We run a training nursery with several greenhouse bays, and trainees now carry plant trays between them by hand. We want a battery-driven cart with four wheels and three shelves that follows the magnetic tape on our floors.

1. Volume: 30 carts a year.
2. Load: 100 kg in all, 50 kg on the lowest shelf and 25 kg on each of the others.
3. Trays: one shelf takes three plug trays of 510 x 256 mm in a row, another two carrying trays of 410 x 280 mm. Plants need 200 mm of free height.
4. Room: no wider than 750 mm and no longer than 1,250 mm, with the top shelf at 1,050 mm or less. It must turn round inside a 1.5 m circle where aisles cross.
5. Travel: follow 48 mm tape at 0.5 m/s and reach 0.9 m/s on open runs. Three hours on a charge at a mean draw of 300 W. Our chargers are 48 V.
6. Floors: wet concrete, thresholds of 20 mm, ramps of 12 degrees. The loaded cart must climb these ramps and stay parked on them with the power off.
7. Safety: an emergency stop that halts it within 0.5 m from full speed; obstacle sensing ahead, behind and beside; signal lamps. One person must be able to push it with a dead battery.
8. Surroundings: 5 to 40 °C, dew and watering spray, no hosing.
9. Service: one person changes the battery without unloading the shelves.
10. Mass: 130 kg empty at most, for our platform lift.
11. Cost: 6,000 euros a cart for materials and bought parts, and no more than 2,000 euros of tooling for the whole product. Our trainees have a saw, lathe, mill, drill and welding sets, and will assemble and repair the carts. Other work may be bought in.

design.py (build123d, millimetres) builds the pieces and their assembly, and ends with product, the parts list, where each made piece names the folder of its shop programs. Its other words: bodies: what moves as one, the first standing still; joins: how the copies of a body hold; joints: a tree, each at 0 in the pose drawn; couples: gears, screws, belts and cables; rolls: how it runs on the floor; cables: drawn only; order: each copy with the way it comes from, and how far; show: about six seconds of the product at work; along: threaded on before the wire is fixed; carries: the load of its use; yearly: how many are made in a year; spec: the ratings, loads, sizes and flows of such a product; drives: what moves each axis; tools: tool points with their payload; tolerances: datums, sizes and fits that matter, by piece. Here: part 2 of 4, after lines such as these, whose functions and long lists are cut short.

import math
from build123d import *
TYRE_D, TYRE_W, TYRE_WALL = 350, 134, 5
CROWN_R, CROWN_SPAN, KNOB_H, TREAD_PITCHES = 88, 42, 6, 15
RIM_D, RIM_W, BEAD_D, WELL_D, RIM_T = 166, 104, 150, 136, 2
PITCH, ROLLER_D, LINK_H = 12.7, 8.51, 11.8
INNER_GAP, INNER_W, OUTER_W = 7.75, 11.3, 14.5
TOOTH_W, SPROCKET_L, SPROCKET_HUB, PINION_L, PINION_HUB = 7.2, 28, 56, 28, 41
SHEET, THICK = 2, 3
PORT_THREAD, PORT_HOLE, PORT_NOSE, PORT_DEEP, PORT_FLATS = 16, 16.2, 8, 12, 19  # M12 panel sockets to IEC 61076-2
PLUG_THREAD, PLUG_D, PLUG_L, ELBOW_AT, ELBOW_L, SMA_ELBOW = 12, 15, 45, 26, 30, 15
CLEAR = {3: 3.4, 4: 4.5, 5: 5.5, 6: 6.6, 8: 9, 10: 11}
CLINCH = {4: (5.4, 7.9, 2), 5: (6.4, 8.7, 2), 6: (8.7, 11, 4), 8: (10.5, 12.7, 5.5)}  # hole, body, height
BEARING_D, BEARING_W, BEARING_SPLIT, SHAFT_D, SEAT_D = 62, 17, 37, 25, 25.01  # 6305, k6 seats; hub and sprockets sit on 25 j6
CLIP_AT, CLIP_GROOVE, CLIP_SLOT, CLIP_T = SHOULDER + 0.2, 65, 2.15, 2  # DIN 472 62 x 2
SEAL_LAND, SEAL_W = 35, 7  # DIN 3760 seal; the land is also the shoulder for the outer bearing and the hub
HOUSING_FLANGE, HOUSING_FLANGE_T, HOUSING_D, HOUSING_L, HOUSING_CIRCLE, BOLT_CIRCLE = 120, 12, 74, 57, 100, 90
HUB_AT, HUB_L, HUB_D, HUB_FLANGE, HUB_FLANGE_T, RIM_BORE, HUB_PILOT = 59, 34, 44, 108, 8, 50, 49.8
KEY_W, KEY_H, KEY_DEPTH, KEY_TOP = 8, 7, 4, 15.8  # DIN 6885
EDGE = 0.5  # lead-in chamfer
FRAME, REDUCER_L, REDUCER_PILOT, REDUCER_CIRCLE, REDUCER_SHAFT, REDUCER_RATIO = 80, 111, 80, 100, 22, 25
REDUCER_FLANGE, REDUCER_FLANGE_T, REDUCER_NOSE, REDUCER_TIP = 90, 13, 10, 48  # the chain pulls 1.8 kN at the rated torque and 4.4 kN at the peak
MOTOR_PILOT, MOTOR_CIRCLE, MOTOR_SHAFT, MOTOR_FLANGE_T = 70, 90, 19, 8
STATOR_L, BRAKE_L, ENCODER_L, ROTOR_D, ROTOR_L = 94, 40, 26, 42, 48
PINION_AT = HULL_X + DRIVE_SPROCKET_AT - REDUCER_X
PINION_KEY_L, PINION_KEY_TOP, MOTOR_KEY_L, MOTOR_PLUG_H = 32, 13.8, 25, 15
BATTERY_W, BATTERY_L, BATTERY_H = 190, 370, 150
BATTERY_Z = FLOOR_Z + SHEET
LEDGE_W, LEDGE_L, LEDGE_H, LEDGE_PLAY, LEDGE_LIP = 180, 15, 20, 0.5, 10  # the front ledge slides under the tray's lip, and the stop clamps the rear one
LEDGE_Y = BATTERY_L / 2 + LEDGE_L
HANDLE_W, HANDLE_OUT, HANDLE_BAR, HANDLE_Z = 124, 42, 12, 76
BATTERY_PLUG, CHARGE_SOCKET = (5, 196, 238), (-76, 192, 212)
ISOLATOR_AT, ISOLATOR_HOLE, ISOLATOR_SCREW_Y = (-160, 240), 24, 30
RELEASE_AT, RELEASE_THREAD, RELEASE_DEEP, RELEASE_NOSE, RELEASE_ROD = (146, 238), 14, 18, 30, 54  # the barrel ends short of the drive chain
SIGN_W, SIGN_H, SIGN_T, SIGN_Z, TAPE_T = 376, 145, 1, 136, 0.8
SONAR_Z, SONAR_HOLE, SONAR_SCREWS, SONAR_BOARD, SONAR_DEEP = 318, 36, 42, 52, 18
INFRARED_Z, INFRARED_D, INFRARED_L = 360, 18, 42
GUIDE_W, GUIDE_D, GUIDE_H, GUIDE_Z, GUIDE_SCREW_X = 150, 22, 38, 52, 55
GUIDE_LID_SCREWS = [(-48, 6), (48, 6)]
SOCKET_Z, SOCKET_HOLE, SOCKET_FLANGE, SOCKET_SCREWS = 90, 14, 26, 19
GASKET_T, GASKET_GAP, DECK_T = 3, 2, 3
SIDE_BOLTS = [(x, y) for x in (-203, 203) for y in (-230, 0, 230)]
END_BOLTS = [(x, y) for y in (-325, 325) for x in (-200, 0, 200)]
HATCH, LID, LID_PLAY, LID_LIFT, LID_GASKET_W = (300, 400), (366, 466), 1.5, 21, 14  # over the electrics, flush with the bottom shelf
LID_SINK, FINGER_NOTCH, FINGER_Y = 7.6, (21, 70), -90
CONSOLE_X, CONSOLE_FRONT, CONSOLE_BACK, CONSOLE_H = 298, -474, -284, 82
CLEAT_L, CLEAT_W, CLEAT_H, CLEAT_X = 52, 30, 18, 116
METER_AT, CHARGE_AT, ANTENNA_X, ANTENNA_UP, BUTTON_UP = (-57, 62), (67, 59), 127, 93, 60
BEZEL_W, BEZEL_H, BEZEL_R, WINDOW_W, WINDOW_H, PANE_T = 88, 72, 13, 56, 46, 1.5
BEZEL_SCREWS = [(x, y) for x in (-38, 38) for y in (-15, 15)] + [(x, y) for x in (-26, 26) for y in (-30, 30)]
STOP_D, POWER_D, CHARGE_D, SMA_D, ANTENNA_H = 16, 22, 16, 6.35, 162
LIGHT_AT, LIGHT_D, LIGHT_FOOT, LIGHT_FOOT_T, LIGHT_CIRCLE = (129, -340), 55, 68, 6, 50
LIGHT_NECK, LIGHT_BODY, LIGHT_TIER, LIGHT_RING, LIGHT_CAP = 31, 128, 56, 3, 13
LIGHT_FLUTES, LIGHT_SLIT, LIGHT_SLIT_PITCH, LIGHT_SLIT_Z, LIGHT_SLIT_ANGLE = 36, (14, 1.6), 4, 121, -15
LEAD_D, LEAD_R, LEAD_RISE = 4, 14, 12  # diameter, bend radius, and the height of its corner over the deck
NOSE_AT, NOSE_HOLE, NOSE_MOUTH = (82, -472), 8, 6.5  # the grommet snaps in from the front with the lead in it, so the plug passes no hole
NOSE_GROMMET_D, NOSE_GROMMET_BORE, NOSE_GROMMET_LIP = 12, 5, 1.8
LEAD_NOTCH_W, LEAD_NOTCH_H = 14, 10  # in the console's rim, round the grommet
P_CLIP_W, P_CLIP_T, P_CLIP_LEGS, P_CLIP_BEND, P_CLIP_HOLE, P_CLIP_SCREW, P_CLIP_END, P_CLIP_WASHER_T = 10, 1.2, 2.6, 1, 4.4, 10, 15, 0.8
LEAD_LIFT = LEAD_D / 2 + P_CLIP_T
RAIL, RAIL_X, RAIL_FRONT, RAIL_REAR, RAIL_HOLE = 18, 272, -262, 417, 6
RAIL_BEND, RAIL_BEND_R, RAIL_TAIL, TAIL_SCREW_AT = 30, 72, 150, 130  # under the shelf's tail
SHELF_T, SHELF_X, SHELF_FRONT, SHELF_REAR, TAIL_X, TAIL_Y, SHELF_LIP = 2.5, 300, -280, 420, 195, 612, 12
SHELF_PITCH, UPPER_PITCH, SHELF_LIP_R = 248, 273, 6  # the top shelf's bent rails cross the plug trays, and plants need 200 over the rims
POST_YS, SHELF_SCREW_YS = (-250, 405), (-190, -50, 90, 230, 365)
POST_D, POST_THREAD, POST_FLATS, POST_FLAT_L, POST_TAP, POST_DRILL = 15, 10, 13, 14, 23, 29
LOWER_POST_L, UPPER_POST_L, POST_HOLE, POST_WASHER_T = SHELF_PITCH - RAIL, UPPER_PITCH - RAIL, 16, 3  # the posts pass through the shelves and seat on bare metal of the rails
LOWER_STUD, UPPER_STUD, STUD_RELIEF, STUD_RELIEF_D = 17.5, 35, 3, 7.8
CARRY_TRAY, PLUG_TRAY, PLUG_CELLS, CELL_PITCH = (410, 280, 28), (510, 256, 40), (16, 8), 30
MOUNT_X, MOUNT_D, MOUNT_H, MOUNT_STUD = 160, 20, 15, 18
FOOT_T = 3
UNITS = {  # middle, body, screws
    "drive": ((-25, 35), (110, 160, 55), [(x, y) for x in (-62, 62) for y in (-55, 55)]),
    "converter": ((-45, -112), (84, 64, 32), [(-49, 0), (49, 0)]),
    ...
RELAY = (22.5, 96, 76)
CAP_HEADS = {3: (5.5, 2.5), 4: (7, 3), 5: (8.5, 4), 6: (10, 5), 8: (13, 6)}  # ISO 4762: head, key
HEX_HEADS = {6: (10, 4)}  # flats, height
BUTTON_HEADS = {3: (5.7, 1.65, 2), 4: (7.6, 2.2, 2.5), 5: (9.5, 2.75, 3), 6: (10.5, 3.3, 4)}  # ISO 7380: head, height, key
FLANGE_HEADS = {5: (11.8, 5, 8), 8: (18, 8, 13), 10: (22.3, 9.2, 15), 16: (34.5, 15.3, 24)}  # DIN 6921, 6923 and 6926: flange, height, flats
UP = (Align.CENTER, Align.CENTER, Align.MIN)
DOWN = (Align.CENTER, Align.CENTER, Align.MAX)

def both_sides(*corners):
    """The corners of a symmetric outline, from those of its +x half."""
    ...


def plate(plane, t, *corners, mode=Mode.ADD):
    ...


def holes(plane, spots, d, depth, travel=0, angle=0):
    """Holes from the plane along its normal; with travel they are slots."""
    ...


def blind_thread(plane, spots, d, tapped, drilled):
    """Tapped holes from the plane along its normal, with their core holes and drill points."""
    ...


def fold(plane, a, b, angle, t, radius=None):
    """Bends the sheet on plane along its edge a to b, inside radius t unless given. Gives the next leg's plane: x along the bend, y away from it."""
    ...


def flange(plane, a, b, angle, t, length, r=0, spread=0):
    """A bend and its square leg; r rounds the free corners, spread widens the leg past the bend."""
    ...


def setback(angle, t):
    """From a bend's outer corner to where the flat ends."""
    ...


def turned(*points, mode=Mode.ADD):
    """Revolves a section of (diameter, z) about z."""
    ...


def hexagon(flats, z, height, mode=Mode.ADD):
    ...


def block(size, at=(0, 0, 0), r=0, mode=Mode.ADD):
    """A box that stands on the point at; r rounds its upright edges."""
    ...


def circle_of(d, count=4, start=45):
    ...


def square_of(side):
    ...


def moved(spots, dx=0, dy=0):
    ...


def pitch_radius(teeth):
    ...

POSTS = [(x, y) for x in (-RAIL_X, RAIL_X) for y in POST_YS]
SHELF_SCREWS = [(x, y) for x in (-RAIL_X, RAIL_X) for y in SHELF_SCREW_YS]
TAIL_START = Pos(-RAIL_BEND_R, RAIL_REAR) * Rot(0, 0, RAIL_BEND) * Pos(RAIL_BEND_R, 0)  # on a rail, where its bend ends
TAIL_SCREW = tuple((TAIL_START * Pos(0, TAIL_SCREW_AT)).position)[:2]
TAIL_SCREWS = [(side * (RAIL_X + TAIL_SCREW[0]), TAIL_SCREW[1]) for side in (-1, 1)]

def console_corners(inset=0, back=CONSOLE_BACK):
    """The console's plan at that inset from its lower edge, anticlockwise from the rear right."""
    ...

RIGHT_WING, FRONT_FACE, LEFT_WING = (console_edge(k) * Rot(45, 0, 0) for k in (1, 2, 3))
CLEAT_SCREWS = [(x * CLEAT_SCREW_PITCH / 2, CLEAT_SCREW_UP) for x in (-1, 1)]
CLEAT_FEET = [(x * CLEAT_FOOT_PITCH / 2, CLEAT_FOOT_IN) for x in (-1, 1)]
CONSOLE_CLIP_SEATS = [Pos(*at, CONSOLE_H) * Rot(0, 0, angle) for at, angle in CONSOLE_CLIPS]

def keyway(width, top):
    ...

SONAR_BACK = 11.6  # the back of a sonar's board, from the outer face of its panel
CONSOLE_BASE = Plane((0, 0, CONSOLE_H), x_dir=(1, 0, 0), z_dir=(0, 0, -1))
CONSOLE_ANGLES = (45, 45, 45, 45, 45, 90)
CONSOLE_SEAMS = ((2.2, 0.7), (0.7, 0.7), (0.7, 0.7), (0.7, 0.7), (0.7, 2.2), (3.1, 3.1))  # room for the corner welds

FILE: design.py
def make_console():
    low, high = console_corners(), console_corners(CONSOLE_H)
    flat = [Vector(x, -y) for x, y in console_corners(CONSOLE_H + setback(45, SHEET), CONSOLE_BACK - 2 * SHEET)]
    with BuildPart() as console:
        plate(CONSOLE_BASE, SHEET, *[(v.X, v.Y) for v in flat])
        for k, (angle, seams) in enumerate(zip(CONSOLE_ANGLES, CONSOLE_SEAMS)):
            ends = (k, (k + 1) % 6)
            a, b = (flat[i] for i in ends)
            relief = (b - a).normalized()
            leg = fold(CONSOLE_BASE, a + relief, b - relief, angle, SHEET)
            sides = []
            for i, trim in zip(ends, (seams[0], -seams[1])):
                top, foot = leg.to_local_coords(Vector(*high[i], CONSOLE_H)), leg.to_local_coords(Vector(*low[i], 0))
                start = top + (foot - top) * (SHEET - top.Y) / (foot.Y - top.Y)
                sides.append([(start.X + trim, start.Y), (foot.X + trim, foot.Y)])
            plate(leg, SHEET, (0, 0), ((b - a).length - 2, 0), *sides[1], *reversed(sides[0]))
        front = Plane(FRONT_FACE)
        with BuildSketch(front):
            with Locations(METER_AT):
                RectangleRounded(WINDOW_W, WINDOW_H, 2)
        extrude(amount=-SHEET, mode=Mode.SUBTRACT)
        holes(front, moved(BEZEL_SCREWS, *METER_AT), CLEAR[3], -SHEET)
        holes(front, [CHARGE_AT], CHARGE_D + 0.2, -SHEET)
        holes(front, [(-ANTENNA_X, ANTENNA_UP), (ANTENNA_X, ANTENNA_UP)], SMA_D + 0.15, -SHEET)
        holes(front, moved(CLEAT_SCREWS, -CLEAT_X) + moved(CLEAT_SCREWS, CLEAT_X), CLEAR[4], -SHEET)
        for wing, d in ((RIGHT_WING, STOP_D + 0.2), (LEFT_WING, POWER_D + 0.3)):
            holes(Plane(wing), [(0, BUTTON_UP)], d, -SHEET)
            holes(Plane(wing), CLEAT_SCREWS, CLEAR[4], -SHEET)
        holes(Plane.XY.offset(CONSOLE_H), moved(circle_of(LIGHT_CIRCLE, 3, 90), *LIGHT_AT), CLINCH[4][0], -SHEET)
        for seat in CONSOLE_CLIP_SEATS:
            holes(Plane(seat), [(P_CLIP_SCREW, 0)], CLINCH[4][0], -SHEET)
        holes(front, [(NOSE_AT[0], 0)], LEAD_NOTCH_W, -SHEET, travel=2 * LEAD_NOTCH_H - LEAD_NOTCH_W, angle=90)
    return console.part


CLEAT_SECTION = [(2, 0), (CLEAT_W, 0), (CLEAT_W, CLEAT_H), (CLEAT_H, CLEAT_H), (2, 2)]
CLEAT_TAPS = {"slope": (8, 10.5), "foot": (10, 13)}  # tapped, drilled


def make_console_cleat():
    with BuildPart() as cleat:
        plate(Plane.YZ.offset(-CLEAT_L / 2), CLEAT_L, *CLEAT_SECTION)
        blind_thread(Plane(Rot(225, 0, 0)), [(x, -y) for x, y in CLEAT_SCREWS], 4, *CLEAT_TAPS["slope"])
        blind_thread(Plane.XY, CLEAT_FEET, 4, *CLEAT_TAPS["foot"])
    return cleat.part


def make_meter_bezel():
    with BuildPart() as bezel:
        block((BEZEL_W, BEZEL_H, SHEET), r=BEZEL_R)
        block((WINDOW_W, WINDOW_H, SHEET), r=2, mode=Mode.SUBTRACT)
        holes(Plane.XY, BEZEL_SCREWS, CLEAR[3], SHEET)
    return bezel.part


def make_meter_pane():
    with BuildPart() as pane:
        block((BEZEL_W, BEZEL_H, PANE_T), r=BEZEL_R)
        holes(Plane.XY, BEZEL_SCREWS, CLEAR[3], PANE_T)
    return pane.part


# Rack

def shelf_sheet(screw_hole):
    front, rear, leg = SHELF_FRONT + 2 * SHELF_T, TAIL_Y - 2 * SHELF_T, SHELF_LIP - 2 * SHELF_T
    with BuildPart() as shelf:
        plate(Plane.XY, SHELF_T, *both_sides((SHELF_X, front), (SHELF_X, SHELF_REAR, 10), (TAIL_X, rear - 10), (TAIL_X, rear)))
        flange(Plane.XY, (SHELF_X, front), (-SHELF_X, front), 90, SHELF_T, leg, r=SHELF_LIP_R)
        flange(Plane.XY, (-TAIL_X, rear), (TAIL_X, rear), 90, SHELF_T, leg, r=SHELF_LIP_R)
        holes(Plane.XY, POSTS, POST_HOLE, SHELF_T)
        holes(Plane.XY, SHELF_SCREWS + TAIL_SCREWS, screw_hole, SHELF_T)
    return shelf.part


def make_shelf():
    return shelf_sheet(CLEAR[5])


def make_bottom_shelf():
    plain = shelf_sheet(5)  # flush studs, painted over
    with BuildPart() as shelf:
        add(plain)
        block((LID[0] + 2 * LID_PLAY, LID[1] + 2 * LID_PLAY, SHELF_T), r=3, mode=Mode.SUBTRACT)  # round the hatch lid
        for side in (-1, 1):
            block((2 * FINGER_NOTCH[0], FINGER_NOTCH[1], SHELF_T), (side * LID[0] / 2, FINGER_Y, 0), 12, Mode.SUBTRACT)  # fingers grip the lid's rim here
        # A key reaches nine of the deck's screws here, and the front three once the console is off; deck and rack then lift off as one.
        holes(Plane.XY, SIDE_BOLTS + END_BOLTS[3:], CLEAR[5], SHELF_T)
    return shelf.part


def rail(post_hole, screw_hole):
    """The left rail; turned over, it is the right one."""
    with BuildPart() as bar:
        with BuildSketch(Plane.XZ.offset(-RAIL_REAR)) as section:
            Rectangle(RAIL, RAIL, align=(Align.CENTER, Align.MIN))
        revolve(section.sketch, Axis((-RAIL_BEND_R, RAIL_REAR, 0), (0, 0, 1)), RAIL_BEND)
        plate(Plane.XY, RAIL, *both_sides((RAIL / 2, RAIL_FRONT), (RAIL / 2, RAIL_REAR)))
        plate(Plane(TAIL_START), RAIL, *both_sides((RAIL / 2, 0), (RAIL / 2, RAIL_TAIL)))
        holes(Plane.XY, [(0, y) for y in POST_YS], post_hole, RAIL)
        holes(Plane.XY, [(0, y) for y in SHELF_SCREW_YS] + [TAIL_SCREW], screw_hole, RAIL)
    return bar.part


def make_deck_rail():  # tapped for the posts
    return rail(POST_THREAD, RAIL_HOLE)


def make_shelf_rail():  # tapped for the shelf's screws
    return rail(POST_THREAD + 0.5, 5)


def post(stud, length):
    with BuildPart() as rod:
        turned((0, -stud), (POST_THREAD - 2, -stud), (POST_THREAD, 1 - stud), (POST_THREAD, 0),
               (POST_D, 0), (POST_D, length), (POST_THREAD + 2 * EDGE, length), (POST_THREAD, length - EDGE), (0, length - EDGE))  # stud
        with BuildSketch(Plane.XZ) as relief:  # full radius
            with Locations((STUD_RELIEF_D / 2 + STUD_RELIEF, -STUD_RELIEF / 2)):
                SlotOverall(2 * STUD_RELIEF, STUD_RELIEF)
        revolve(relief.sketch, Axis.Z, mode=Mode.SUBTRACT)
        blind_thread(Plane((0, 0, length), z_dir=(0, 0, -1)), [(0, 0)], POST_THREAD, POST_TAP, POST_DRILL)
        for side in (-1, 1):
            block((2, POST_D, POST_FLAT_L), (side * (POST_FLATS / 2 + 1), 0, SHELF_T), mode=Mode.SUBTRACT)  # spanner flats
    return rod.part


def make_lower_post():
    return post(LOWER_STUD, LOWER_POST_L)


def make_upper_post():
    return post(UPPER_STUD, UPPER_POST_L)


# Bought: wheels

KNOBS = [  # angle across the crown, place in the pitch, outline
    (0, 0, both_sides((0.5, -12), (12, -5), (18, 5), (11, 11), (0.5, 6))),
    (13.5, 0.5, [(-13, -7), (-5, -14), (9, -6), (13, 7), (6, 14), (-8, 7)]),
    (27, 0.1, [(-10, -5), (-4, -11), (7, -5), (9, 5), (4, 10), (-6, 5)]),
    (35.5, 0.62, [(-8, 1), (0, -14), (7, -11), (1, 1), (7, 12), (0, 15)]),
]


DIMPLED, DIMPLE_D = KNOBS[2][0], 6
SEAM_W, SEAM_H, SIDE_RIB_D, SIDE_RIB_W = 1.2, 0.8, 256, 3  # the mould's seam round the crown, and a rib on each sidewall


def crown(radius, angle):
    return (TYRE_D / 2 - KNOB_H - CROWN_R + radius * math.cos(math.radians(angle)), radius * math.sin(math.radians(angle)))


def make_tyre():
    (r, z), side, bead, heel = crown(CROWN_R, CROWN_SPAN), TYRE_W / 2, RIM_W / 2, RIM_D / 2 + 0.5
    with BuildPart() as tread:
        for angle, phase, corners in KNOBS:
            for hand in (1, -1) if angle else (1,):
                top = crown(CROWN_R + KNOB_H - 0.4, hand * angle)
                seat = Plane(Rot(0, 0, phase * 360 / TREAD_PITCHES) * Pos(top[0], 0, top[1]) * Rot(0, 90 - hand * angle, 0))
                for depth, size in ((KNOB_H + 3, 1.2), (0, 0.95)):
                    with BuildSketch(seat.offset(-depth)):
                        Polygon(*[(-hand * size * x, -size * y) for x, y in corners], align=None)
                loft(ruled=True)
                if angle == DIMPLED:
                    holes(seat.offset(1), [(0, 0)], DIMPLE_D, -3)
    with BuildPart() as tyre:
        with BuildSketch(Plane.XZ):
            with BuildLine():
                ThreePointArc((r, -z), crown(CROWN_R, 0), (r, z))
                for hand in (1, -1):
                    ThreePointArc((r, hand * z), (118, hand * side), (heel, hand * bead))
                Polyline((heel, bead), (BEAD_D / 2, bead), (BEAD_D / 2, -bead), (heel, -bead))
            make_face()
        revolve(axis=Axis.Z)
        Cylinder(TYRE_D / 2 - KNOB_H + SEAM_H, SEAM_W)
        turned((SIDE_RIB_D, -side), (SIDE_RIB_D + 2 * SIDE_RIB_W, -side), (SIDE_RIB_D + 2 * SIDE_RIB_W, side), (SIDE_RIB_D, side))
        holes(Plane.XY.offset(-SEAM_W), [(0, 0)], BEAD_D, 2 * SEAM_W)
        air = [(BEAD_D, bead - TYRE_WALL), (2 * heel, bead - TYRE_WALL), (236, side - TYRE_WALL), *[(2 * p, q) for p, q in (crown(CROWN_R - TYRE_WALL, a) for a in (CROWN_SPAN, 25, 8))]]
        turned(*air, *[(d, -q) for d, q in reversed(air)], mode=Mode.SUBTRACT)
        with PolarLocations(0, TREAD_PITCHES):
            add(tread.part)
    return tyre.part


VALVE = Pos(WELL_D / 2 - RIM_T, 0, 20) * Rot(0, -90, 0)


def make_rim():
    w, t = RIM_W / 2, RIM_T
    half = [(RIM_BORE, t), (WELL_D - 2 * t - 8, t), (WELL_D - 2 * t, t + 4), (WELL_D - 2 * t, 31), (BEAD_D - 2 * t, 38), (BEAD_D - 2 * t, w - 1), (BEAD_D + t, w + t),
            (RIM_D - 8, w + t), (RIM_D - 3, w + 5), (RIM_D, w + 3.5), (RIM_D - 6, w), (BEAD_D, w), (BEAD_D, 37), (WELL_D, 30)]
    with BuildPart() as rim:
        turned(*half, *[(d, -z) for d, z in reversed(half)])
        holes(Plane.XY.offset(-t), circle_of(BOLT_CIRCLE), 8.5, 2 * t)
        holes(Plane(VALVE), [(0, 0)], 8, -t - 1)
    return rim.part


def make_tyre_valve():
    with BuildPart() as valve:
        turned((0, -RIM_T), (8, -RIM_T), (8, 6), (0, 6))
        with Locations(Pos(0, 0, 6)):
            Sphere(4.5)
        with Locations(Pos(0, 0, 6) * Rot(0, 70, 0)):
            Cylinder(3, 26, align=UP)
        with Locations(Pos(0, 0, 6) * Rot(0, 70, 0) * Pos(0, 0, 20)):
            Cylinder(4.5, 11, align=UP)  # cap
    return valve.part


# Bought: bearings and chain drive

def make_ring(bore, d, width):
    with BuildPart() as ring:
        turned((bore, 0), (d, 0), (d, width), (bore, width))
    return ring.part


def make_circlip():
    with BuildPart() as clip:
        with BuildSketch():
            Circle(CLIP_GROOVE / 2)
            with Locations((0, -1)):
                Circle(CLIP_GROOVE / 2 - 4, mode=Mode.SUBTRACT)
            with Locations(*[(x, 4.5 - CLIP_GROOVE / 2) for x in (-6.3, 6.3)]):
                Circle(3.2)
                Circle(1.25, mode=Mode.SUBTRACT)  # for the pliers
            Rectangle(6, CLIP_GROOVE, align=(Align.CENTER, Align.MAX), mode=Mode.SUBTRACT)
        extrude(amount=CLIP_T)
    return clip.part


def make_shaft_seal():
    with BuildPart() as seal:
        turned((SEAL_LAND, SEAL_W), (BEARING_D, SEAL_W), (BEARING_D, 0), (BEARING_D - 4, 0), (BEARING_D - 4, SEAL_W - 2), (SEAL_LAND + 6, SEAL_W - 2),
               (SEAL_LAND + 5, 1), (SEAL_LAND + 1, 1), (SEAL_LAND, 2), (SEAL_LAND + 2, SEAL_W - 2))
    return seal.part


def make_key(width, height, length):
    with BuildPart() as key:
        with BuildSketch():
            SlotOverall(length, width)
        extrude(amount=height)
    return key.part


def make_square_key(width, height, length):
    with BuildPart() as key:
        block((length, width, height))
    return key.part


def make_sprocket(teeth, bore=SHAFT_D, hub=SPROCKET_HUB, length=SPROCKET_L, key=(KEY_W, KEY_TOP), set_screw=0):
    p, seat = pitch_radius(teeth), 0.505 * ROLLER_D
    tip, span = p + 0.3 * ROLLER_D, math.radians(70 - 45 / teeth)
    x, y = p - seat * math.cos(span), seat * math.sin(span)
    with BuildSketch() as gap:
        with BuildLine():
            ThreePointArc((x, y), (p - seat, 0), (x, -y))
            Polyline((x, -y), (x + 8 * math.sin(span), -y - 8 * math.cos(span)), (x + 8 * math.sin(span), y + 8 * math.cos(span)), (x, y))
        make_face()
    with BuildPart() as sprocket:
        with BuildSketch():
            Circle(tip)
            with PolarLocations(0, teeth):
                add(gap.sketch, mode=Mode.SUBTRACT)
        extrude(amount=TOOTH_W)
        Cylinder(hub / 2, length, align=UP)
        holes(Plane.XY, [(0, 0)], bore, length)
        keyway(*key)
        if set_screw:
            holes(Plane.YZ, [(0, PINION_SCREW_AT)], set_screw, hub)
    return sprocket.part


PINION_SCREW_AT = 17


def make_chain(teeth_1, teeth_2, centres, links):
    r1, r2 = pitch_radius(teeth_1), pitch_radius(teeth_2)
    lean = math.asin((r1 - r2) / centres)
    wrap, run = teeth_1 * (0.25 + lean / (2 * math.pi)), centres * math.cos(lean) / PITCH
    half = []
    for s in range(links // 2 + 1):
        if s <= wrap:
            half.append(Vector(-r1, 0).rotate(Axis.Z, -s * 360 / teeth_1))
        elif s <= wrap + run:
            half.append(Vector(math.sin(lean), math.cos(lean)) * r1 + Vector(math.cos(lean), -math.sin(lean)) * (s - wrap) * PITCH)
        else:
            half.append(Vector(centres, 0) + Vector(r2, 0).rotate(Axis.Z, (links / 2 - s) * 360 / teeth_2))
    pins = half + [Vector(p.X, -p.Y) for p in half[-2:0:-1]]
    places = [Pos((p + q) / 2) * Rot(0, 0, math.degrees(math.atan2(q.Y - p.Y, q.X - p.X))) for p, q in zip(pins, pins[1:] + pins[:1])]
    with BuildPart() as chain:
        for side in (1, -1):
            for first, start, end, height in ((0, INNER_GAP, INNER_W, LINK_H), (1, INNER_W, OUTER_W, LINK_H - 1)):
                with BuildSketch(Plane.XY.offset(side * start / 2)):
                    with Locations(*places[first::2]):
                        SlotCenterToCenter(PITCH, height)
                extrude(amount=side * (end - start) / 2)
        with Locations(*pins):
            Cylinder(ROLLER_D / 2, INNER_GAP)
    return chain.part


# Bought: reducer and servo motor

MOTOR_FACE = -REDUCER_L
BRAKE_AT = MOTOR_FACE - STATOR_L
ENCODER_AT = BRAKE_AT - BRAKE_L
MOTOR_PLUGS = {"power": BRAKE_AT + 12, "brake": BRAKE_AT - BRAKE_L / 2, "encoder": ENCODER_AT - ENCODER_L / 2}
MOTOR_PLUG_L = 28
PINION_KEY_AT, MOTOR_KEY_AT = REDUCER_TIP - 2 - PINION_KEY_L / 2, MOTOR_FACE + 20
LEVER_AT, LEVER_REACH, LEVER_ANCHOR = BRAKE_AT - 28, 66, 22  # the brake's release lever, and the stop for its cable's casing


def make_reducer_case():
    with BuildPart() as case:
        turned((0, REDUCER_NOSE), (REDUCER_PILOT - 1, REDUCER_NOSE), (REDUCER_PILOT - 0.04, REDUCER_NOSE - EDGE), (REDUCER_PILOT - 0.04, 0), (FRAME - 1, 0), (FRAME - 1, -75), (0, -75))
        block((REDUCER_FLANGE, REDUCER_FLANGE, REDUCER_FLANGE_T), (0, 0, -REDUCER_FLANGE_T), 6)
        block((FRAME, FRAME, REDUCER_L - 75), (0, 0, MOTOR_FACE), 6)
        turned((0, REDUCER_NOSE), (35.1, REDUCER_NOSE), (35.1, -20), (62, -20), (62, -70), (36.1, -70), (36.1, MOTOR_FACE + 3), (MOTOR_PILOT, MOTOR_FACE + 3), (MOTOR_PILOT, MOTOR_FACE), (0, MOTOR_FACE),
               mode=Mode.SUBTRACT)
        holes(Plane.XY, circle_of(REDUCER_CIRCLE), 6, -REDUCER_FLANGE_T)
        holes(Plane.XY.offset(MOTOR_FACE), circle_of(MOTOR_CIRCLE), 5, 15)
    return case.part


def make_reducer_output():
    with BuildPart() as output:
        turned((0, REDUCER_TIP), (REDUCER_SHAFT - 1, REDUCER_TIP), (REDUCER_SHAFT, REDUCER_TIP - EDGE), (REDUCER_SHAFT, PINION_AT - PINION_L), (35, PINION_AT - PINION_L),
               (35, -20.1), (60, -20.1), (60, -44.9), (0, -44.9))
        holes(Plane.YZ.offset(REDUCER_SHAFT / 2 - 3.5), [(0, PINION_KEY_AT)], 6, 6, travel=PINION_KEY_L - 6, angle=90)
    return output.part


def make_reducer_input():
    with BuildPart() as sun:
        turned((0, -45.1), (60, -45.1), (60, -69.9), (36, -69.9), (36, MOTOR_FACE + 4), (MOTOR_SHAFT, MOTOR_FACE + 4), (MOTOR_SHAFT, -75), (0, -75))
        block((12.3, 6, -75 - MOTOR_FACE), (12.3 / 2, 0, MOTOR_FACE), mode=Mode.SUBTRACT)  # keyway
    return sun.part


def motor_section(z, length, plug):
    side, corner = FRAME / 2, FRAME / 2 - 25
    plate(Plane.XY.offset(z - length), length, *both_sides((corner, -side), (side, -corner), (side, corner), (corner, side)))
    block((MOTOR_PLUG_H, MOTOR_PLUG_L, 18), (side + MOTOR_PLUG_H / 2, 0, MOTOR_PLUGS[plug] - 9))  # keyed plug in its socket


ROTOR_AT = MOTOR_FACE - 24


def make_motor_stator():
    with BuildPart() as stator:
        motor_section(MOTOR_FACE, STATOR_L, "power")
        block((FRAME, FRAME, MOTOR_FLANGE_T), (0, 0, MOTOR_FACE - MOTOR_FLANGE_T), 6)
        with Locations((0, 0, MOTOR_FACE)):
            Cylinder(MOTOR_PILOT / 2 - 0.02, 2.8, align=UP)
        holes(Plane.XY.offset(BRAKE_AT), [(0, 0)], 20.1, STATOR_L + 3)
        holes(Plane.XY.offset(ROTOR_AT + 0.1), [(0, 0)], ROTOR_D + 1, -ROTOR_L - 0.2)
        holes(Plane.XY.offset(MOTOR_FACE), circle_of(MOTOR_CIRCLE), CLEAR[5], -MOTOR_FLANGE_T)
    return stator.part


def make_motor_rotor():
    with BuildPart() as rotor:
        turned((0, -76), (MOTOR_SHAFT, -76), (MOTOR_SHAFT, MOTOR_FACE + 3), (20, MOTOR_FACE + 3), (20, ROTOR_AT), (ROTOR_D, ROTOR_AT), (ROTOR_D, ROTOR_AT - ROTOR_L),
               (20, ROTOR_AT - ROTOR_L), (20, ENCODER_AT), (9, ENCODER_AT), (9, ENCODER_AT - 16), (0, ENCODER_AT - 16))
        holes(Plane.YZ.offset(MOTOR_SHAFT / 2 - 3.5), [(0, MOTOR_KEY_AT)], 6, 6, travel=MOTOR_KEY_L - 6, angle=90)
    return rotor.part


def make_motor_brake():
    with BuildPart() as brake:
        motor_section(BRAKE_AT, BRAKE_L, "brake")
        for y, width in ((0, 6), (2 - LEVER_ANCHOR, 4)):
            block((LEVER_REACH - 10, width, 10), (-LEVER_REACH / 2 - 11, y, LEVER_AT - 5), 1)
        holes(Plane.XY.offset(BRAKE_AT), [(0, 0)], 20.4, -BRAKE_L)
    return brake.part


def make_motor_encoder():
    with BuildPart() as encoder:
        motor_section(ENCODER_AT, ENCODER_L, "encoder")
        turned((0, ENCODER_AT), (50, ENCODER_AT), (50, ENCODER_AT - 2), (9.4, ENCODER_AT - 2), (9.4, ENCODER_AT - 18), (0, ENCODER_AT - 18), mode=Mode.SUBTRACT)
    return encoder.part


# Bought: battery and switchgear

def make_battery():
    with BuildPart() as battery:
        block((BATTERY_W, BATTERY_L, BATTERY_H), r=8)
        chamfer(battery.edges().group_by(Axis.Z)[0], 2)
        plate(Plane.YZ.offset(-LEDGE_W / 2), LEDGE_W, *both_sides((LEDGE_Y - 2, 0), (LEDGE_Y, 2), (LEDGE_Y, LEDGE_H - 3), (LEDGE_Y - 3, LEDGE_H)))
        with BuildSketch(Plane.XY.offset(HANDLE_Z)):  # a handle at each end
            RectangleRounded(HANDLE_W, BATTERY_L + 2 * HANDLE_OUT, HANDLE_BAR + 4)
            RectangleRounded(HANDLE_W - 2 * HANDLE_BAR, BATTERY_L + 2 * (HANDLE_OUT - HANDLE_BAR), 4, mode=Mode.SUBTRACT)
        extrude(amount=HANDLE_BAR)
        block((24, 14, 20), (*CHARGE_SOCKET[:2], CHARGE_SOCKET[2] - BATTERY_Z - 10))
        block((56, 24, 26), (BATTERY_PLUG[0], BATTERY_L / 2, BATTERY_PLUG[2] - BATTERY_Z - 13), mode=Mode.SUBTRACT)  # main socket
    return battery.part


def make_battery_plug():
    with BuildPart() as plug:
        block((60, 22, 30), (0, 0, -15))
        block((56.04, 24, 26.04), (0, -11, -13.02))  # grips in its socket
    return plug.part


def footed(name, r=3):
    """The case of a unit on the electronics plate, with its feet."""
    _, size, screws = UNITS[name]
    block(size, r=r)
    for x, y in screws:
        block((16, 16, FOOT_T), (x - math.copysign(1, x), y, 0) if x else (0, y - math.copysign(1, y), 0))
    holes(Plane.XY, screws, CLEAR[4], FOOT_T)
    return size


def make_servo_drive():
    with BuildPart() as drive:
        w, length, h = footed("drive")
        for side in (-1, 1):
            block((w - 12, 16, 16), (0, side * (length / 2 - 10), h))  # motor and encoder plugs
        with Locations((0, 0, h)), GridLocations(10, 0, 10, 1):
            Box(2, length - 50, 10, align=UP)  # cooling fins
    return drive.part


STUD_X, STUD_H = 13, 12


def make_contactor():
    with BuildPart() as contactor:
        h = footed("contactor", 18)[2]
        with Locations((-STUD_X, 0, h), (STUD_X, 0, h)):
            Cylinder(5, STUD_H, align=UP)
    return contactor.part

def make_boxed_unit(name):
    with BuildPart() as unit:
        footed(name)
        chamfer(unit.edges().group_by(Axis.Z)[-1], 1.5)
    return unit.part


def make_din_rail():  # EN 60715, 35 x 7.5
    _, (length, width, h), screws = UNITS["rail"]
    with BuildPart() as hat:
        plate(Plane.YZ.offset(-length / 2), length, *both_sides((13.5, 0), (13.5, h - 1), (width / 2, h - 1), (width / 2, h), (12.5, h), (12.5, 1)))
        holes(Plane.XY, screws, CLEAR[4], 1)
    return hat.part


def make_safety_relay():
    width, h = UNITS["rail"][1][1:]
    with BuildPart() as relay:
        block((*RELAY[:2], RELAY[2] + 3), (0, 0, h - 3))
        plate(Plane.YZ.offset(-RELAY[0] / 2), RELAY[0], *both_sides((width / 2 - 0.7, h - 3), (width / 2 - 0.7, h - 1), (width / 2, h - 1), (width / 2, h)), mode=Mode.SUBTRACT)  # clips on the rail
    return relay.part


ISOLATOR_DEEP, ISOLATOR_STUD = 44, 16


def make_isolator():
    with BuildPart() as isolator:
        with BuildSketch():
            SlotCenterToCenter(2 * ISOLATOR_SCREW_Y, 16)
        extrude(amount=-10)
        Cylinder(23, ISOLATOR_DEEP, align=DOWN)
        Cylinder(ISOLATOR_HOLE / 2 - 0.5, 12, align=UP)
        with Locations((-12, 0, -ISOLATOR_DEEP), (12, 0, -ISOLATOR_DEEP)):
            Cylinder(4, ISOLATOR_STUD, align=DOWN)
        holes(Plane.XY, [(-ISOLATOR_SCREW_Y, 0), (ISOLATOR_SCREW_Y, 0)], 5, -10)
        holes(Plane.XY, [(0, 0)], 10, 12)
        holes(Plane.XY, [(0, 0)], 17, 3.1)  # bayonet: the key is captive when on
        block((3.4, 17, 12), mode=Mode.SUBTRACT)
    return isolator.part


def make_isolator_key():
    with BuildPart() as key:
        Cylinder(5, 14, align=UP)
        block((16, 3, 3))
        block((46, 10, 16), (0, 0, 14), 4)
    return key.part


def make_release_body():  # both Bowden casings seat in its far end
    with BuildPart() as body:
        turned((0, RELEASE_ROD), (6, RELEASE_ROD), (6, RELEASE_NOSE), (RELEASE_THREAD, RELEASE_NOSE), (RELEASE_THREAD, -RELEASE_DEEP), (0, -RELEASE_DEEP))
        hexagon(17, -SHEET - 4, 4)
    return body.part


def make_release_handle():  # pulled and turned a quarter, it stays out
    with BuildPart() as handle:
        Cylinder(6, 16, align=UP)
        block((14, 56, 12), (0, 0, 12), 6)
        holes(Plane.XY, [(0, 0)], 6, 12)
    return handle.part


def make_rubber_mount():
    with BuildPart() as mount:
        turned((0, -MOUNT_STUD), (6, -MOUNT_STUD), (6, 0), (MOUNT_D, 0), (MOUNT_D, 2), (MOUNT_D - 3, MOUNT_H / 2), (MOUNT_D, MOUNT_H - 2), (MOUNT_D, MOUNT_H), (6, MOUNT_H), (6, MOUNT_H - 8), (0, MOUNT_H - 8))
    return mount.part


# Bought: sensors, from the outer face of their panel

def make_sonar_transducer():
    with BuildPart() as can:
        turned((0, -0.5), (SONAR_HOLE - 3, -0.5), (SONAR_HOLE - 2, 0), (SONAR_HOLE - 0.4, 0), (SONAR_HOLE - 0.4, -SHEET - 0.2), (43, -SHEET - 0.2), (43, -10), (0, -10))
    return can.part


def make_sonar_board():
    with BuildPart() as board:
        block((SONAR_BOARD, SONAR_BOARD, 1.6), (0, 0, -SONAR_BACK), 3)
        with Locations(*[(*spot, -SHEET) for spot in square_of(SONAR_SCREWS)]):
            Cylinder(3, 8, align=DOWN)
        block((36, 10, SONAR_DEEP - SONAR_BACK), (0, 0, -SONAR_DEEP))  # bus and infrared plugs
        holes(Plane.XY, square_of(SONAR_SCREWS), 3, -SONAR_BACK)
    return board.part


def make_infrared_sensor():
    with BuildPart() as sensor:
        turned((0, 2), (14, 2), (15, 4), (21, 4), (23, 2.5), (23, 0), (INFRARED_D, 0), (INFRARED_D, -INFRARED_L), (0, -INFRARED_L))
    return sensor.part


def make_guide_sensor():
    with BuildPart() as sensor:
        block((GUIDE_W, GUIDE_H, GUIDE_D), r=2)
        block((GUIDE_W, 4, 2), (0, GUIDE_H / 2 - 4, GUIDE_D))  # the lid's rim
        holes(Plane.XY, [(-GUIDE_SCREW_X, 0), (GUIDE_SCREW_X, 0)], 4, 10)
        holes(Plane.XZ.offset(-GUIDE_H / 2), GUIDE_LID_SCREWS, 3, 8)
    return sensor.part


def make_sensor_socket():
    with BuildPart() as socket:
        block((SOCKET_FLANGE, SOCKET_FLANGE, 2), r=3)
        turned((0, 2), (12, 2), (12, 8), (SOCKET_HOLE, 8), (SOCKET_HOLE, 0), (SOCKET_HOLE - 0.4, 0), (SOCKET_HOLE - 0.4, -12), (0, -12))
        holes(Plane.XY, square_of(SOCKET_SCREWS), CLEAR[3], 2)
    return socket.part


def make_sensor_plug():
    with BuildPart() as plug:
        turned((0, 2), (12, 2), (12, 8.5), (15, 8.5), (15, 21), (13, 23), (0, 23))
    return plug.part


# Bought: on the console

def make_power_button():
    with BuildPart() as button:
        turned((0, 2), (15, 2), (15, 1), (18, 1), (18, 2), (23, 2), (26, 0.6), (26, 0), (POWER_D, 0), (POWER_D, -26), (0, -26))
    return button.part


def make_sma_socket():  # its O-ring lies sunk in the hexagon
    with BuildPart() as socket:
        turned((0, 9), (SMA_D, 9), (SMA_D, -12), (0, -12))
        hexagon(9.5, -SHEET - 2.5, 2.5)
    return socket.part


def make_sma_plug():
    with BuildPart() as plug:
        hexagon(8, 4, 7)
        block((7, 7, 8), (0, 0, 11))
        with Locations(Pos(0, 0, SMA_ELBOW) * Rot(0, 90, 0)):
            Cylinder(2.8, SMA_ELBOW, align=UP)
        holes(Plane.XY, [(0, 0)], SMA_D, 9)
    return plug.part


def make_socket_cap():
    with BuildPart() as cap:
        turned((0, 9), (SMA_D, 9), (SMA_D, 3), (8.5, 3), (8.5, 11), (6, 13), (0, 13))
    return cap.part


def make_antenna():
    knuckle = Pos(0, 0, 20)
    with BuildPart() as antenna:
        turned((0, 9), (SMA_D, 9), (SMA_D, 2.5), (10, 2.5), (11, 8), (11, 20), (0, 20))
        with Locations(knuckle):
            Sphere(6.5)
        with Locations(knuckle * Rot(-45, 0, 0)):
            Cone(6, 4, ANTENNA_H, align=UP)
    return antenna.part


def make_meter():
    with BuildPart() as meter:
        block((BEZEL_W - 2, WINDOW_H - 4, 2), (0, 0, -SHEET - 2), 3)
        block((WINDOW_W - 1, WINDOW_H - 1, 18), (0, 0, -21), 2)
        holes(Plane.XY, BEZEL_SCREWS[:4], CLEAR[3], -5)
    return meter.part


def make_meter_display():
    with BuildPart() as display:
        block((50, 39, 2), (0, 0, -SHEET))
        with BuildSketch():
            Rectangle(50, 1.5)
            with GridLocations(12.4, 20, 4, 2), GridLocations(0, 7, 1, 2):
                Rectangle(4.5, 4.5)  # the fields between the segments
        extrude(amount=-1, mode=Mode.SUBTRACT)
    return display.part


LIGHT_TOP = LIGHT_FOOT_T + LIGHT_NECK + LIGHT_BODY
LIGHT_SPIGOT, LIGHT_SPIGOT_L, LENS_BORE, REGISTER, TIE_SEAT, TIE_L = 20, 28, 49, 4, 8, 200
NECK_D, NECK_WALL, NECK_TAP = 35, 7, 19
NECK_SCREWS = [Rot(0, 0, -125) * Pos(LIGHT_SPIGOT / 2 + NECK_WALL, 0, LIGHT_FOOT_T + z) * Rot(0, 90, 0) for z in (9, 22)]


def make_light_foot():
    with BuildPart() as foot:
        turned((0, 0), (LIGHT_FOOT, 0), (LIGHT_FOOT, LIGHT_FOOT_T - 1), (LIGHT_FOOT - 2, LIGHT_FOOT_T), (LIGHT_SPIGOT, LIGHT_FOOT_T),
               (LIGHT_SPIGOT, LIGHT_FOOT_T + LIGHT_SPIGOT_L), (0, LIGHT_FOOT_T + LIGHT_SPIGOT_L))
        holes(Plane.XY, circle_of(LIGHT_CIRCLE, 3, 90), CLEAR[4], LIGHT_FOOT_T)
        for screw in NECK_SCREWS:
            holes(Plane(screw), [(0, 0)], 4, -NECK_TAP)
    return foot.part


def make_light_body():
    neck = LIGHT_FOOT_T + LIGHT_NECK
    with BuildPart() as body:
        turned((0, LIGHT_FOOT_T), (NECK_D, LIGHT_FOOT_T), (NECK_D, neck), (LIGHT_D - 5, neck), (LIGHT_D - 2, neck + 3), (LIGHT_D - 1, LIGHT_TOP), (0, LIGHT_TOP))
        for screw in NECK_SCREWS:
            holes(Plane(screw), [(0, 0)], CLEAR[4], -NECK_WALL - 1)
            holes(Plane(screw), [(0, 0)], 8, 1)  # seat for the head
        holes(Plane.XY.offset(LIGHT_FOOT_T), [(0, 0)], LIGHT_SPIGOT + 0.1, LIGHT_SPIGOT_L + 3)
        holes(Plane.XY.offset(LIGHT_TOP), [(0, 0)], LENS_BORE, -REGISTER - 1)
        holes(Plane.XY.offset(LIGHT_TOP), [(0, 0)], 4, -20)
        with Locations(*[Rot(0, 0, LIGHT_SLIT_ANGLE) * Pos(LIGHT_D / 2, 0, LIGHT_SLIT_Z + k * LIGHT_SLIT_PITCH) for k in (-1, 0, 1)]):
            Box(8, *LIGHT_SLIT, mode=Mode.SUBTRACT)  # vents
    return body.part


def make_light_lens():
    with BuildPart() as lens:
        turned((LENS_BORE, 0), (LIGHT_D, 0), (LIGHT_D, LIGHT_TIER), (LENS_BORE, LIGHT_TIER))
        with PolarLocations(LIGHT_D / 2, LIGHT_FLUTES):
            Box(1, 1, LIGHT_TIER, rotation=(0, 0, 45), align=UP, mode=Mode.SUBTRACT)
    return lens.part


def make_light_ring():
    with BuildPart() as ring:
        Cylinder(LIGHT_D / 2 + 0.25, LIGHT_RING, align=UP)
        turned((0, -REGISTER), (LENS_BORE - 0.1, -REGISTER), (LENS_BORE - 0.1, LIGHT_RING + REGISTER), (0, LIGHT_RING + REGISTER))
        holes(Plane.XY.offset(-REGISTER), [(0, 0)], LENS_BORE - 4, LIGHT_RING + 2 * REGISTER)
    return ring.part


def make_light_cap():
    with BuildPart() as cap:
        Cylinder(LIGHT_D / 2 + 0.5, LIGHT_CAP, align=UP)
        fillet(cap.edges().group_by(Axis.Z)[-1], 4)
        Cylinder(LENS_BORE / 2 - 0.05, REGISTER, align=DOWN)
        holes(Plane.XY.offset(TIE_SEAT), [(0, 0)], CLEAR[4], -LIGHT_CAP)
        holes(Plane.XY.offset(TIE_SEAT), [(0, 0)], 8, LIGHT_CAP)
    return cap.part


# Bought: trays

def make_carrying_tray():
    length, width, h = CARRY_TRAY
    with BuildPart() as tray:
        with BuildSketch():
            RectangleRounded(length - 22, width - 22, 16)
        extrude(amount=h, taper=-14)
        block((length, width, 3), (0, 0, h - 3), 24)
        block((140, width + 18, 3), (0, 0, h - 3), 8)  # grips
        with BuildSketch(Plane.XY.offset(2)):
            RectangleRounded(length - 25, width - 25, 14.5)
        extrude(amount=h, taper=-14, mode=Mode.SUBTRACT)
    return tray.part


def make_plug_tray():
    length, width, h = PLUG_TRAY
    cells = []
    for inset in (0, 0.8):
        with BuildPart() as cell:
            with BuildSketch(Plane.XY.offset(inset)):
                Rectangle(18 - 2 * inset, 18 - 2 * inset)
            extrude(amount=h - inset, taper=-7)
        cells.append(cell.part)
    with BuildPart() as tray:
        block((length, width, 6), (0, 0, h - 6), 6)
        block((length - 2, width - 2, 5), (0, 0, h - 6), 5, Mode.SUBTRACT)
        with GridLocations(CELL_PITCH, CELL_PITCH, *PLUG_CELLS):
            add(cells[0])
            add(cells[1], mode=Mode.SUBTRACT)
    return tray.part


def make_shelf_pad():
    with BuildPart() as pad:
        turned((0, 0), (30, 0), (25.2, -RAIL), (0, -RAIL))
    return pad.part


# Bought: fasteners

def shank(d, length):
    turned((0, 0), (d, 0), (d, 0.12 * d - length), (0.76 * d, -length), (0, -length))


def make_cap_screw(d, length):
    head, key = CAP_HEADS[d]
    with BuildPart() as screw:
        turned((0, 0), (head, 0), (head, 0.9 * d), (0.9 * head, d), (0, d))
        shank(d, length)
        hexagon(key, 0.45 * d, d, Mode.SUBTRACT)
    return screw.part


def make_hex_screw(d, length):
    flats, h = HEX_HEADS[d]
    with BuildPart() as screw:
        hexagon(flats, 0, h)
        shank(d, length)
    return screw.part


def make_button_screw(d, length):
    head, h, key = BUTTON_HEADS[d]
    with BuildPart() as screw:
        turned((0, 0), (head, 0), (head, 0.15 * h), (0.88 * head, 0.5 * h), (0.7 * head, 0.8 * h), (0.45 * head, h), (0, h))
        shank(d, length)
        hexagon(key, 0.4 * h, h, Mode.SUBTRACT)
    return screw.part


def make_hatch_screw():  # DIN 965 head
    sunk = (LID_SINK - 4) / 2
    with BuildPart() as screw:
        turned((0, -0.1), (LID_SINK - 0.2, -0.1), (4, -sunk), (4, -9.6), (3.2, -10), (0, -10))
        hexagon(2.5, -1.6, 2, Mode.SUBTRACT)
    return screw.part


def make_stud(d, length):
    with BuildPart() as stud:
        turned((0, 0), (d, 0), (d, length - 0.12 * d), (0.76 * d, length), (0, length))
    return stud.part


def flange_head(d):
    collar, h, flats = FLANGE_HEADS[d]
    turned((0, 0), (collar, 0), (collar, 0.15 * d), (flats - 1, 0.3 * d), (0, 0.3 * d))
    hexagon(flats, 0, h)


def make_flange_bolt(d, length):
    with BuildPart() as bolt:
        flange_head(d)
        shank(d, length)
    return bolt.part


def make_flange_nut(d, collar=0):
    _, h, flats = FLANGE_HEADS[d]
    with BuildPart() as nut:
        flange_head(d)
        if collar:
            turned((0, h), (0.94 * flats, h), (0.8 * flats, h + collar), (0, h + collar))
        holes(Plane.XY, [(0, 0)], d, 2 * d)
    return nut.part


def make_nut(d, flats, h):
    with BuildPart() as nut:
        hexagon(flats, 0, h)
        holes(Plane.XY, [(0, 0)], d, h)
    return nut.part


def make_set_screw(d, length):
    with BuildPart() as screw:
        shank(d, length)
        hexagon(d / 2, -d / 2, d, Mode.SUBTRACT)
    return screw.part


def make_clinch_nut(d):
    hole, body, h = CLINCH[d]
    with BuildPart() as nut:
        turned((d, -0.9), (hole, -0.9), (hole, 0), (body, 0), (body, h), (d, h))
    return nut.part


def make_blanking_plug():
    with BuildPart() as plug:
        turned((0, 2.5), (19, 2.5), (20, 1.5), (20, 0), (PORT_THREAD, 0), (PORT_THREAD, -8), (0, -8))
        block((9, 1.6, 1.5), (0, 0, 1), mode=Mode.SUBTRACT)
    return plug.part


def make_panel_socket():  # goes in from behind, so the plug on its pigtail passes no hole; its O-ring lies sunk in the hexagon
    with BuildPart() as socket:
        turned((0, 0), (PLUG_THREAD, 0), (PLUG_THREAD, PORT_NOSE), (PORT_THREAD, PORT_NOSE), (PORT_THREAD, -SHEET), (14, -SHEET), (14, -PORT_DEEP), (0, -PORT_DEEP))
        hexagon(PORT_FLATS, -SHEET - 3, 3)
    return socket.part


def make_cable_plug(angled=True):
    top = ELBOW_AT + 6 if angled else PLUG_L
    with BuildPart() as plug:
        turned((0, 0), (PLUG_THREAD, 0), (PLUG_THREAD, PORT_NOSE + 0.5), (PLUG_D, PORT_NOSE + 0.5), (PLUG_D, 19), (13, 20), (13, top - 1), (11, top), (0, top))
        if angled:
            with Locations(Pos(0, 0, ELBOW_AT) * Rot(0, 90, 0)):
                Cylinder(4.8, ELBOW_L, align=UP)
    return plug.part


def make_nose_grommet():
    with BuildPart() as grommet:
        for z in (0, -DECK_T - NOSE_GROMMET_LIP):
            with Locations((0, 0, z)):
                Cylinder(NOSE_GROMMET_D / 2, NOSE_GROMMET_LIP, align=UP)
        fillet(grommet.edges().filter_by(GeomType.CIRCLE), 0.4 * NOSE_GROMMET_LIP)
        Cylinder(NOSE_HOLE / 2, DECK_T, align=DOWN)
        holes(Plane.XY.offset(NOSE_GROMMET_LIP), [(0, 0)], NOSE_GROMMET_BORE, -DECK_T - 2 * NOSE_GROMMET_LIP)
    return grommet.part


def make_lead_clip():
    loop, bend, upper = (LEAD_D + P_CLIP_T) / 2, P_CLIP_BEND + P_CLIP_T / 2, P_CLIP_LEGS - P_CLIP_T / 2  # to the middle of the band
    fall = math.degrees(math.asin((LEAD_LIFT - upper - bend) / (loop + bend)))
    knee = (loop + bend) * math.cos(math.radians(fall))
    with BuildPart() as clip:
        with BuildLine(Plane.XZ) as path:
            Line((P_CLIP_END, P_CLIP_T / 2), (0, P_CLIP_T / 2))
            CenterArc((0, LEAD_LIFT), loop, -90, -270 - fall)
            CenterArc((knee, upper + bend), bend, 180 - fall, 90 + fall)
            Line((knee, upper), (P_CLIP_END, upper))
        with BuildSketch(Plane((P_CLIP_END, 0, P_CLIP_T / 2), x_dir=(0, 1, 0), z_dir=(-1, 0, 0))):
            Rectangle(P_CLIP_W, P_CLIP_T)
        sweep(path=path.line)
        holes(Plane.XY, [(P_CLIP_SCREW, 0)], P_CLIP_HOLE, P_CLIP_LEGS)
        fillet(clip.edges().filter_by(Axis.Z).group_by(Axis.X)[-1], 0.4 * P_CLIP_W)
    return clip.part


def make_sign_tape():
    with BuildPart() as tape:
        block((SIGN_W - 16, 19, TAPE_T))
    return tape.part


def make_door_standoff(length):
    with BuildPart() as standoff:
        hexagon(7, 0, length)
        shank(4, 8)
        holes(Plane.XY.offset(length), [(0, 0)], 4, -10)
    return standoff.part


# Bought: rivet nut, emergency stop, charge port, grommet and glands, to their data sheets

RIVET_NUT_D = 6  # thread
RIVET_NUT_BODY = 8.9  # body diameter
RIVET_NUT_HEAD = 13  # head diameter
RIVET_NUT_HT = 1.5  # head thickness
RIVET_NUT_L = 15.5  # whole length before setting
RIVET_NUT_TL = 6.5  # threaded length, at the far end
RIVET_NUT_NECK = 7.2  # bore of the thin-walled neck


def make_rivet_nut_nut():
    with BuildPart() as nut:
        Cylinder(RIVET_NUT_HEAD / 2, RIVET_NUT_HT, align=(Align.CENTER, Align.CENTER, Align.MIN))
        Cylinder(RIVET_NUT_BODY / 2, RIVET_NUT_L - RIVET_NUT_HT, align=(Align.CENTER, Align.CENTER, Align.MAX))
        chamfer(nut.faces().sort_by(Axis.Z)[0].edges(), 0.4)
        with Locations((0, 0, (RIVET_NUT_HT - RIVET_NUT_L) / 2 - 0.3)):
            with PolarLocations(RIVET_NUT_BODY / 2, 24):  # straight knurl
                Box(0.3, 0.06 * RIVET_NUT_BODY, RIVET_NUT_L - RIVET_NUT_HT - 0.6, mode=Mode.SUBTRACT)
        Cylinder(RIVET_NUT_D / 2, 3 * RIVET_NUT_L, mode=Mode.SUBTRACT)
        with Locations((0, 0, RIVET_NUT_HT - RIVET_NUT_L + RIVET_NUT_TL)):  # the neck that folds
            Cylinder(RIVET_NUT_NECK / 2, RIVET_NUT_L, align=(Align.CENTER, Align.CENTER, Align.MIN), mode=Mode.SUBTRACT)
    return nut.part


EMERGENCY_STOP_D = 16  # threaded body in the hole
EMERGENCY_STOP_COLLAR = 20  # collar diameter
EMERGENCY_STOP_COLLAR_H = 5  # collar height
EMERGENCY_STOP_HEAD = 30  # mushroom head diameter
EMERGENCY_STOP_HEAD_H = 14  # head height
EMERGENCY_STOP_RISE = 27  # head's top above the panel, without a key
EMERGENCY_STOP_TRAVEL = 4  # travel to the latch
EMERGENCY_STOP_KEY_D = 0  # lock barrel in the head, 0 for twist release
EMERGENCY_STOP_PANEL = 2  # panel thickness that it is drawn for
EMERGENCY_STOP_MAX_PANEL = 3.5  # thickest panel
EMERGENCY_STOP_NUT = 20  # fixing ring diameter
EMERGENCY_STOP_NUT_H = 4  # fixing ring height
EMERGENCY_STOP_DEEP = 28  # depth behind the panel's front, without solder tabs
EMERGENCY_STOP_BLOCK_W = 8.8  # width of one contact block
EMERGENCY_STOP_BLOCK_L = 17.8  # length of the contact blocks
EMERGENCY_STOP_BLOCKS = 2  # contact blocks side by side
EMERGENCY_STOP_SCREW = 0  # head of a terminal screw, turned from behind (0: solder tabs)
EMERGENCY_STOP_TERM_W = 2.8  # solder tab's width (0: screw terminals)
EMERGENCY_STOP_TERM_T = 0.5  # solder tab's thickness
EMERGENCY_STOP_TERM_L = 6  # solder tab's length


def make_emergency_stop_body():
    with BuildPart() as body:
        Cylinder(EMERGENCY_STOP_COLLAR / 2, EMERGENCY_STOP_COLLAR_H, align=(Align.CENTER, Align.CENTER, Align.MIN))
        fillet(body.edges().group_by(Axis.Z)[-1], 1.2)
        Cylinder(EMERGENCY_STOP_D / 2, EMERGENCY_STOP_MAX_PANEL + EMERGENCY_STOP_NUT_H + 2, rotation=(180, 0, 0), align=(Align.CENTER, Align.CENTER, Align.MIN))
        with Locations((0, 0, EMERGENCY_STOP_COLLAR_H)):
            Cylinder(0.41 * EMERGENCY_STOP_D + 0.15, 2 * EMERGENCY_STOP_TRAVEL + 2, mode=Mode.SUBTRACT)  # the head's stem slides here
    return body.part


def make_emergency_stop_head():
    with BuildPart() as head:
        with Locations((0, 0, EMERGENCY_STOP_RISE - EMERGENCY_STOP_HEAD_H / 2)):
            Cylinder(EMERGENCY_STOP_HEAD / 2, EMERGENCY_STOP_HEAD_H)
        fillet(head.edges().group_by(Axis.Z)[-1], 0.5 * EMERGENCY_STOP_HEAD_H)
        fillet(head.edges().group_by(Axis.Z)[0], 1.5)
        with Locations((0, 0, EMERGENCY_STOP_COLLAR_H - 0.8)):
            Cylinder(0.41 * EMERGENCY_STOP_D, EMERGENCY_STOP_RISE - EMERGENCY_STOP_COLLAR_H - 2, align=(Align.CENTER, Align.CENTER, Align.MIN))
        if EMERGENCY_STOP_KEY_D:
            with Locations((0, 0, EMERGENCY_STOP_RISE - 1)):
                Cylinder(EMERGENCY_STOP_KEY_D / 2, 5, align=(Align.CENTER, Align.CENTER, Align.MIN))
            with Locations((0, 0, EMERGENCY_STOP_RISE + 4)):
                Box(2, 0.55 * EMERGENCY_STOP_KEY_D, 6, mode=Mode.SUBTRACT)  # keyway
        else:
            with BuildSketch(Plane.XY.offset(EMERGENCY_STOP_RISE)):  # arrows that show the way to turn
                for a in (0, 120, 240):
                    SlotArc(CenterArc((0, 0), 0.19 * EMERGENCY_STOP_HEAD, a, 60), 0.035 * EMERGENCY_STOP_HEAD)
                    with Locations(Location((0.19 * EMERGENCY_STOP_HEAD * math.cos(math.radians(a)), 0.19 * EMERGENCY_STOP_HEAD * math.sin(math.radians(a)), 0), (0, 0, a + 30))):
                        RegularPolygon(0.07 * EMERGENCY_STOP_HEAD, 3)
            extrude(amount=-0.7, mode=Mode.SUBTRACT)
    return head.part


def make_emergency_stop_nut():
    with BuildPart() as nut:
        with Locations((0, 0, -EMERGENCY_STOP_PANEL - EMERGENCY_STOP_NUT_H / 2)):
            Cylinder(EMERGENCY_STOP_NUT / 2, EMERGENCY_STOP_NUT_H)
            with PolarLocations(EMERGENCY_STOP_NUT / 2, 12):
                Cylinder(0.05 * EMERGENCY_STOP_NUT, EMERGENCY_STOP_NUT_H, mode=Mode.SUBTRACT)
            Cylinder(EMERGENCY_STOP_D / 2, EMERGENCY_STOP_NUT_H, mode=Mode.SUBTRACT)
    return nut.part


def make_emergency_stop_contacts():
    top = -EMERGENCY_STOP_MAX_PANEL - EMERGENCY_STOP_NUT_H - 2
    with BuildPart() as contacts:
        with Locations((0, 0, top - 3)):
            Box(EMERGENCY_STOP_COLLAR, EMERGENCY_STOP_COLLAR, 6)  # coupling on the body's end
        fillet(contacts.edges().filter_by(Axis.Z), 2)
        with Locations((0, 0, (top - 6 - EMERGENCY_STOP_DEEP) / 2)):
            with GridLocations(EMERGENCY_STOP_BLOCK_W, 0, EMERGENCY_STOP_BLOCKS, 1):
                Box(EMERGENCY_STOP_BLOCK_W - 0.3, EMERGENCY_STOP_BLOCK_L, EMERGENCY_STOP_DEEP + top - 6)
        if EMERGENCY_STOP_SCREW:
            with GridLocations(EMERGENCY_STOP_BLOCK_W, EMERGENCY_STOP_BLOCK_L, EMERGENCY_STOP_BLOCKS, 2):
                with Locations((0, 0, 8 - EMERGENCY_STOP_DEEP)):
                    Box(4.5, 12, 4.5, mode=Mode.SUBTRACT)  # the wire goes in at the block's end
            with GridLocations(EMERGENCY_STOP_BLOCK_W, EMERGENCY_STOP_BLOCK_L - 10, EMERGENCY_STOP_BLOCKS, 2):
                with Locations((0, 0, -EMERGENCY_STOP_DEEP)):
                    Cylinder(EMERGENCY_STOP_SCREW / 2 + 0.5, 6, mode=Mode.SUBTRACT)
                with Locations((0, 0, 2.2 - EMERGENCY_STOP_DEEP)):
                    Cylinder(EMERGENCY_STOP_SCREW / 2, 2.4)  # terminal screw, sunk
                with Locations((0, 0, 1 - EMERGENCY_STOP_DEEP)):
                    Box(EMERGENCY_STOP_SCREW, 1, 1.6, mode=Mode.SUBTRACT)
        else:
            with Locations((0, 0, -EMERGENCY_STOP_DEEP - EMERGENCY_STOP_TERM_L / 2)):
                with GridLocations(EMERGENCY_STOP_BLOCK_W, EMERGENCY_STOP_BLOCK_L - 1.6 * EMERGENCY_STOP_TERM_W, EMERGENCY_STOP_BLOCKS, 2):
                    Box(EMERGENCY_STOP_TERM_W, EMERGENCY_STOP_TERM_T, EMERGENCY_STOP_TERM_L)
    return contacts.part


CIRCULAR_GX_RING = 3  # pins on the circle
CIRCULAR_GX_MID = 0  # pins in the middle, 0 or 1
CIRCULAR_GX_PC = 7.6  # pins' circle
CIRCULAR_GX_PIND = 2  # pin diameter
CIRCULAR_GX_THREAD = 16  # thread, pitch 1 mm
CIRCULAR_GX_FRONT = 11.5  # from the panel's back to the front end
CIRCULAR_GX_FLANGE = 19  # flange diameter
CIRCULAR_GX_FT = 2.5  # flange thickness
CIRCULAR_GX_REAR = 16  # diameter behind the flange
CIRCULAR_GX_BACK = 7.5  # from the panel's back to the insert's end
CIRCULAR_GX_CUP = 4.5  # length of the solder cups
CIRCULAR_GX_L = 23.5  # length overall
CIRCULAR_GX_INSIDE = 13.2  # bore for the plug
CIRCULAR_GX_NUT = 18  # nut across flats
CIRCULAR_GX_NUTT = 2  # nut thickness


def make_circular_gx_shell():
    with BuildPart() as shell:
        with BuildSketch(Plane.XY.offset(-CIRCULAR_GX_BACK)):
            Circle(CIRCULAR_GX_REAR / 2)
        extrude(amount=CIRCULAR_GX_BACK)
        with BuildSketch(Plane.XY.offset(-CIRCULAR_GX_FT)):
            Circle(CIRCULAR_GX_FLANGE / 2)
        extrude(amount=CIRCULAR_GX_FT)
        with BuildSketch():
            Circle(CIRCULAR_GX_THREAD / 2)
        extrude(amount=CIRCULAR_GX_FRONT)
        chamfer(shell.faces().sort_by(Axis.Z)[-1].edges(), 0.4)
        Cylinder(CIRCULAR_GX_INSIDE / 2, 3 * CIRCULAR_GX_L, mode=Mode.SUBTRACT)
        with Locations((0, CIRCULAR_GX_INSIDE / 2, 0)):  # the slot for the plug's key
            Box(2.2, 1.2, CIRCULAR_GX_FRONT + 1, align=(Align.CENTER, Align.CENTER, Align.MIN), mode=Mode.SUBTRACT)
    return shell.part
